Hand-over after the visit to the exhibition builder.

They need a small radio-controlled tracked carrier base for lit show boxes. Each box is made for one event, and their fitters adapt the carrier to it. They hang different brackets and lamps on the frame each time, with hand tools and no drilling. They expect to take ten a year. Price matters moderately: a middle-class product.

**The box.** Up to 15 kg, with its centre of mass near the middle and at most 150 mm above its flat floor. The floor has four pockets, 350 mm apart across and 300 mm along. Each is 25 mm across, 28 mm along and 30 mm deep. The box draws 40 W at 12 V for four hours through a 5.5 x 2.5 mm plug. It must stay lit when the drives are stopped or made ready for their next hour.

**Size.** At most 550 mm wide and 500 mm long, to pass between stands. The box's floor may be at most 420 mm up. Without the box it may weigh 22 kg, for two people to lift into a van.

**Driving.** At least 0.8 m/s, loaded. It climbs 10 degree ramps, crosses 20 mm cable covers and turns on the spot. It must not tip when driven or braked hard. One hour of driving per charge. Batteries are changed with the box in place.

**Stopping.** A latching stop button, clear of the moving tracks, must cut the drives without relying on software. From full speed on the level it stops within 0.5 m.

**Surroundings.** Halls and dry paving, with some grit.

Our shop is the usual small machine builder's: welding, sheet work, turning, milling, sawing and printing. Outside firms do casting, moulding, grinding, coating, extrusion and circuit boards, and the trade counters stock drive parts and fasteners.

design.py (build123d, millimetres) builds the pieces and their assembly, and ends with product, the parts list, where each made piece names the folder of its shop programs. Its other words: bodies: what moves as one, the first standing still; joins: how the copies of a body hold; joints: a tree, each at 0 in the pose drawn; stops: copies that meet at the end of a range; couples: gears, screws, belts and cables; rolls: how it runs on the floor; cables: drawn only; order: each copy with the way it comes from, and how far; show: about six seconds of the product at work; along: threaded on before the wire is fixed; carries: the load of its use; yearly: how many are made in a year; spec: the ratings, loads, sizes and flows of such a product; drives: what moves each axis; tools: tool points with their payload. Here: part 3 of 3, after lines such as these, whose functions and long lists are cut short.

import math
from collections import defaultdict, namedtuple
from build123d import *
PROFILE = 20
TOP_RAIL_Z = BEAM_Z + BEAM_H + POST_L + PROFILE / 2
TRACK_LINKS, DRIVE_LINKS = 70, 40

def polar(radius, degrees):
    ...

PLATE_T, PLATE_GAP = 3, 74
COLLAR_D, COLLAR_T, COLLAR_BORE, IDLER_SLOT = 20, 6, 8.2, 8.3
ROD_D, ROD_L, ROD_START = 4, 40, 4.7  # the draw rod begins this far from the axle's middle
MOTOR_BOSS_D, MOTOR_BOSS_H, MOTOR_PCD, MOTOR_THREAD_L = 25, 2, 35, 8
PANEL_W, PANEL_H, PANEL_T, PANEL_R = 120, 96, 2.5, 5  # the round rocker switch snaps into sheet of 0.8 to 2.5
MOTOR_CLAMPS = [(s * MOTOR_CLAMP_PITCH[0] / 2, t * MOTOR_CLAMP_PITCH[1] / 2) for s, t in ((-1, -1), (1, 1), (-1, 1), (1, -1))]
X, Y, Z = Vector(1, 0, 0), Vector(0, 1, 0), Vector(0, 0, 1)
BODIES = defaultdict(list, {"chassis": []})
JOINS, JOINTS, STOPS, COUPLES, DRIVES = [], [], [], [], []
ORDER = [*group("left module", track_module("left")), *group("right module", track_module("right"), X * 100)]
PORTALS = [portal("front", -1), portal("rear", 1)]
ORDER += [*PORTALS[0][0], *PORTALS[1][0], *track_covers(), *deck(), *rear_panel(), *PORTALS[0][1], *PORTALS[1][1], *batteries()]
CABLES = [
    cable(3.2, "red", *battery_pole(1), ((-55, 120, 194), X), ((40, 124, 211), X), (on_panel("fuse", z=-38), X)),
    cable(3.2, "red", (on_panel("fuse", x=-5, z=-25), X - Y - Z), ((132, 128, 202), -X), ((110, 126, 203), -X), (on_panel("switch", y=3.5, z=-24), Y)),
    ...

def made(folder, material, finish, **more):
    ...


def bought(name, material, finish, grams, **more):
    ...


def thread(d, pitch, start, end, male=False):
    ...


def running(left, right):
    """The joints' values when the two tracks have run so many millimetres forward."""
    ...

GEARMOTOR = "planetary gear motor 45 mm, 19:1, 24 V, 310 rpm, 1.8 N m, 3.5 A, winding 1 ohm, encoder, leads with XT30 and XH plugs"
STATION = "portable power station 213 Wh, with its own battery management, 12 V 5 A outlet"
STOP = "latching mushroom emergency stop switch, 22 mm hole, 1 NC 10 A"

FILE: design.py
SWITCH = "round main rocker switch for a 23 mm hole, 20 A 30 V DC"

product = {
    "name": "Tracked carrier base",
    "yearly": 10,
    "pieces": {
        "Cross beam": made("cross_beam", "aluminium 6063-T6", "aluminium"),
        "Side rail": made("side_rail", "aluminium 6063-T6", "aluminium"),
        "Post": made("post", "aluminium 6063-T6", "black anodised"),
        "Top rail": made("top_rail", "aluminium 6063-T6", "aluminium"),
        "Black tab": made("locating_tab", "PETG", "black plastic"),
        "Pale tab": made("locating_tab", "PETG", "#d4d8dc plastic"),
        "Inner plate": made("inner_plate", "aluminium 5052-H32", "aluminium"),
        "Outer plate": made("outer_plate", "aluminium 5052-H32", "aluminium"),
        "Chain cover": made("chain_cover", "PA12", "#34383c plastic"),
        "Track cover": made("track_cover", "aluminium 5052-H32", "aluminium"),
        "Front hood": made("front_hood", "PA12", "#34383c plastic"),
        "Rear hood": made("rear_hood", "PA12", "#34383c plastic"),
        "Motor plate": made("motor_plate", "structural steel S355", "zinc steel", threads=[thread(4, 0.7, (x, y, 0), (x, y, PLATE_T)) for x, y in MOTOR_CLAMPS]),
        "Motor guard": made("motor_guard", "PA12", "#34383c plastic"),
        "Bearing housing": made("bearing_housing", "aluminium 6061-T6", "aluminium"),
        "Drive shaft": made("drive_shaft", "steel C45", "blackened steel"),
        "Drive sprocket": made("drive_sprocket", "steel C45", "blackened steel"),
        "Chain wheel": made("chain_wheel", "steel C45", "blackened steel"),
        "Motor pinion": made("motor_pinion", "steel C45", "blackened steel"),
        "Idler sprocket": made("idler_sprocket", "steel C45", "blackened steel"),
        "Idler axle": made("idler_axle", "steel C45", "blackened steel"),
        "Idler spacer": made("idler_spacer", "aluminium 6061-T6", "aluminium"),
        "Tension collar": made("tension_collar", "stainless steel 303", "stainless steel", threads=[thread(ROD_D, 0.7, (COLLAR_BORE / 2, 0, 0), (COLLAR_D / 2, 0, 0))]),
        "Tension cap": made("tension_cap", "aluminium 6061-T6", "aluminium"),
        "Road roller": made("road_roller", "acetal (POM)", "black plastic"),
        "Roller axle": made("roller_axle", "stainless steel 303", "stainless steel"),
        "Roller spacer": made("roller_spacer", "aluminium 6061-T6", "aluminium"),
        "Chain guide": made("chain_guide", "acetal (POM)", "black plastic"),
        "Shoe": made("shoe", "structural steel S355", "grey steel"),
        "Pad": made("pad", "rubber NR", "black rubber"),
        "Deck": made("deck", "aluminium 5052-H32", "black anodised"),
        "Cleat": made("cleat", "aluminium 6063-T6", "aluminium"),
        "Rear panel": made("rear_panel", "aluminium 5052-H32", "aluminium"),
        "Controller board": made("controller_board", "FR4", "black plastic"),
        "Gusset": bought("die-cast corner bracket 28 x 28 x 20 for series 20 profile, slot 5, with locating nib", "aluminium A380", "aluminium", 16),
        "Track chain": bought(f"roller chain ANSI 40, {TRACK_LINKS} pitches, K1 attachments on the outer links, with rivet link", "steel", "steel", 710),
        "Drive chain": bought(f"roller chain ANSI 25, {DRIVE_LINKS} pitches, with connecting link", "steel", "steel", 36),
        "Gearhead": bought(GEARMOTOR, "steel and zinc", "steel", 380, threads=[thread(4, 0.7, p, p - Z * MOTOR_THREAD_L) for p in (polar(MOTOR_PCD / 2, 45 + 90 * k) for k in range(4))]),
        "Motor": bought(GEARMOTOR, "zinc steel", "grey zinc steel", 390),
        "Motor shaft": bought(GEARMOTOR, "steel C45", "steel", 20),
        "Battery": bought("lithium-ion battery pack 7S4P, 25.2 V 10 Ah, 20 A, with protection board and thermistor", "PVC", "#1478dc plastic", 1450),
        "Battery plug": bought("XT60 plug, 30 A", "PA6", "yellow plastic", 4),
        "Battery mat": bought("hook-and-loop patch, self-adhesive, 20 x 25", "PA6", "black plastic", 0.5),
        "Power station": bought(STATION, "ABS", "#26282c plastic", 2630),
        "Station handle": bought(STATION, "TPE", "#303238 plastic", 55),
        "Handle loop": bought(STATION, "stainless steel 304", "stainless steel", 3),
        "Outlet plug": bought("DC barrel plug 5.5 x 2.5, 5 A", "PVC", "black plastic", 5),
        "Receiver": bought("2.4 GHz radio control receiver, 5 V 30 mA, with fail-safe", "ABS", "black plastic", 9),
        "Stop body": bought(STOP, "PA6", "black plastic", 14, threads=[thread(22, 1.5, (0, 0, -13), (0, 0, -0.5), True)]),
        "Stop head": bought(STOP, "PA6", "red plastic", 14),
        "Stop nut": bought(STOP, "PA6", "grey plastic", 4, threads=[thread(22, 1.5, (0, 0, -PANEL_T - 6), (0, 0, -PANEL_T))]),
        "Stop contacts": bought(STOP, "PA6", "grey plastic", 17),
        "Switch body": bought(SWITCH, "PA6", "black plastic", 6),
        "Switch rocker": bought(SWITCH, "PC", "black plastic", 2.5),
        "Fuse holder": bought("panel fuse holder 6.3 x 32, with a 15 A slow fuse", "bakelite", "black plastic", 12, threads=[thread(12, 1, (0, 0, -12), (0, 0, 0), True)]),
        "Box socket": bought("panel DC socket 5.5 x 2.5, two tags, 12 V 5 A", "PA6-GF30", "black plastic", 2.6, threads=[thread(12, 1, (0, 0, -14), (0, 0, 0), True)]),
        "Panel nut": bought("panel nut M12 x 1, 14 across flats", "brass", "nickel", 2, threads=[thread(12, 1, (0, 0, -PANEL_T - 4), (0, 0, -PANEL_T))]),
        "Grommet": bought("push-in rubber grommet for a 20 mm hole, 20 x 15, 3 mm panel", "rubber", "black rubber", 2.2, flexible=True),
        "Cable clip": bought("nylon P-clip 7 mm, 10 wide, M4, black", "PA6", "black plastic", 0.7, flexible=True),
        "Bearing 608 inner ring": {"bought": "BEARING 608"},
        "Bearing 608 outer ring": {"bought": "BEARING 608"},
        "Bearing 6902 inner ring": {"bought": "BEARING 6902"},  # ordered sealed, with clearance C3
        "Bearing 6902 outer ring": {"bought": "BEARING 6902"},
        "Key 5x16": bought("parallel key DIN6885 A 5 x 5 x 16, steel C45", "steel C45", "bright steel", 2.9),
        "Key 4x12": bought("parallel key DIN6885 A 4 x 4 x 12, steel C45", "steel C45", "bright steel", 1.4),
        "Shaft circlip": bought("shaft circlip DIN 471 17 x 1, groove 16.2 x 1.1", "spring steel", "blackened spring steel", 0.8, flexible=True),
        "Bore circlip": bought("bore circlip DIN 472 22 x 1, groove 23 x 1.1", "spring steel", "blackened spring steel", 1, flexible=True),
        "Draw rod": {"bought": "ROD M4x40"},
        "Cap screw M4x45": {"bought": "ISO4762 M4x45", "finish": "zinc steel"},
        "Set screw": {"bought": "ISO4026 M5x6"},
        "Parking screw": {"bought": "ISO4026 M4x5"},
        "Slot nut": bought("T-slot nut for profile, slot 5, M4, drop-in with ball, steel", "mild steel", "zinc steel", 2.4, threads=[thread(4, 0.7, (0, 0, 0.8), (0, 0, -3.7))]),
        **{f"Clinch nut {size}": {"bought": f"CLINCH {size}"} for size in ("M3", "M4")},
        "Standoff": {"bought": "STANDOFF M3x10"},
        **{f"Screw {size}": {"bought": f"ISO7380 {size}", "finish": "zinc steel"} for size in ("M3x5", "M3x6", "M3x8", "M4x8", "M4x10", "M4x12")},
        **{f"Lock nut {size}": {"bought": f"ISO10511 {size}"} for size in ("M4", "M5", "M8")},
        "Washer M5": {"bought": "ISO7089 M5"},
    },
    "bodies": BODIES,
    "joins": JOINS,
    "joints": JOINTS,
    "stops": STOPS,
    "couples": COUPLES,
    "drives": DRIVES,
    "tools": [{"on": "Top rail-1", "at": [0, 0, TOP_RAIL_Z + PROFILE / 2], "payload_kg": 15}],
    "carries": [{"on": ["Top rail-1", "Top rail-2"], "newtons": 150}],
    "rolls": {"along": [0, -1, 0], "wheels": []},
    # Supply rails
    #   25.2 V, 7 A rated, 16 A peak: battery, XT60 plug, 15 A slow fuse, main switch, XT60 socket J1; red and black 2.5 mm2.
    #   25.2 V motor rail, 16 A peak: from J1 through the 30 A relay K1. The processor closes it once the rail is precharged, and after a stop only on a new start command.
    #   25.2 V stop circuit, 0.3 A at most: fuse F1, the stop button's closed contact (J2, two red AWG 22 wires), then the 24 V coils of K1 and K2, the precharge resistor and converter U1.
    #   12 V, 20 mA: U1, for the gate drivers. The button thus cuts the drives twice without software: K1 opens, and the bridges lose their gate supply.
    #   5 V, 0.1 A: converter U2, for processor A1, the current comparator, the encoders and the receiver.
    #   12 V, 5 A: the power station's outlet, by a two-core lead to the box's socket; it is never joined to the battery.
    # Loads and inputs
    #   Left motor, 3.5 A rated: synchronous MOSFET bridge Q2 to Q5, XT30 socket J3, red and black 1.5 mm2. Right motor: Q6 to Q9 and J4. No fans.
    #   Except in turning, the processor limits each motor to 4 A, and to 2 A when both tracks brake. It caps the speed at 0.88 m/s.
    #   Whenever the stop circuit or the supply is dead, K2's break contacts put 9.1 ohms across each motor and brake it. There is no holding brake: it is parked on the level.
    #   Left and right encoder: J5 and J6, grey four-core cables. Receiver: J7, four white wires.
    "cables": CABLES,
    "order": ORDER,
    "show": [
        {"move": running(500, 500), "seconds": 2},
        {"move": running(650, 350), "seconds": 1},
        {"move": running(500, 500), "seconds": 1},
        {"move": running(0, 0), "seconds": 2},
    ],
    "spec": {
        "grams": 18600,
        "volts": 25.2,
        "loads": [{"joint": "left drive", "newton_metres": 5.5}],  # the right drive is its mirror image
    },
}
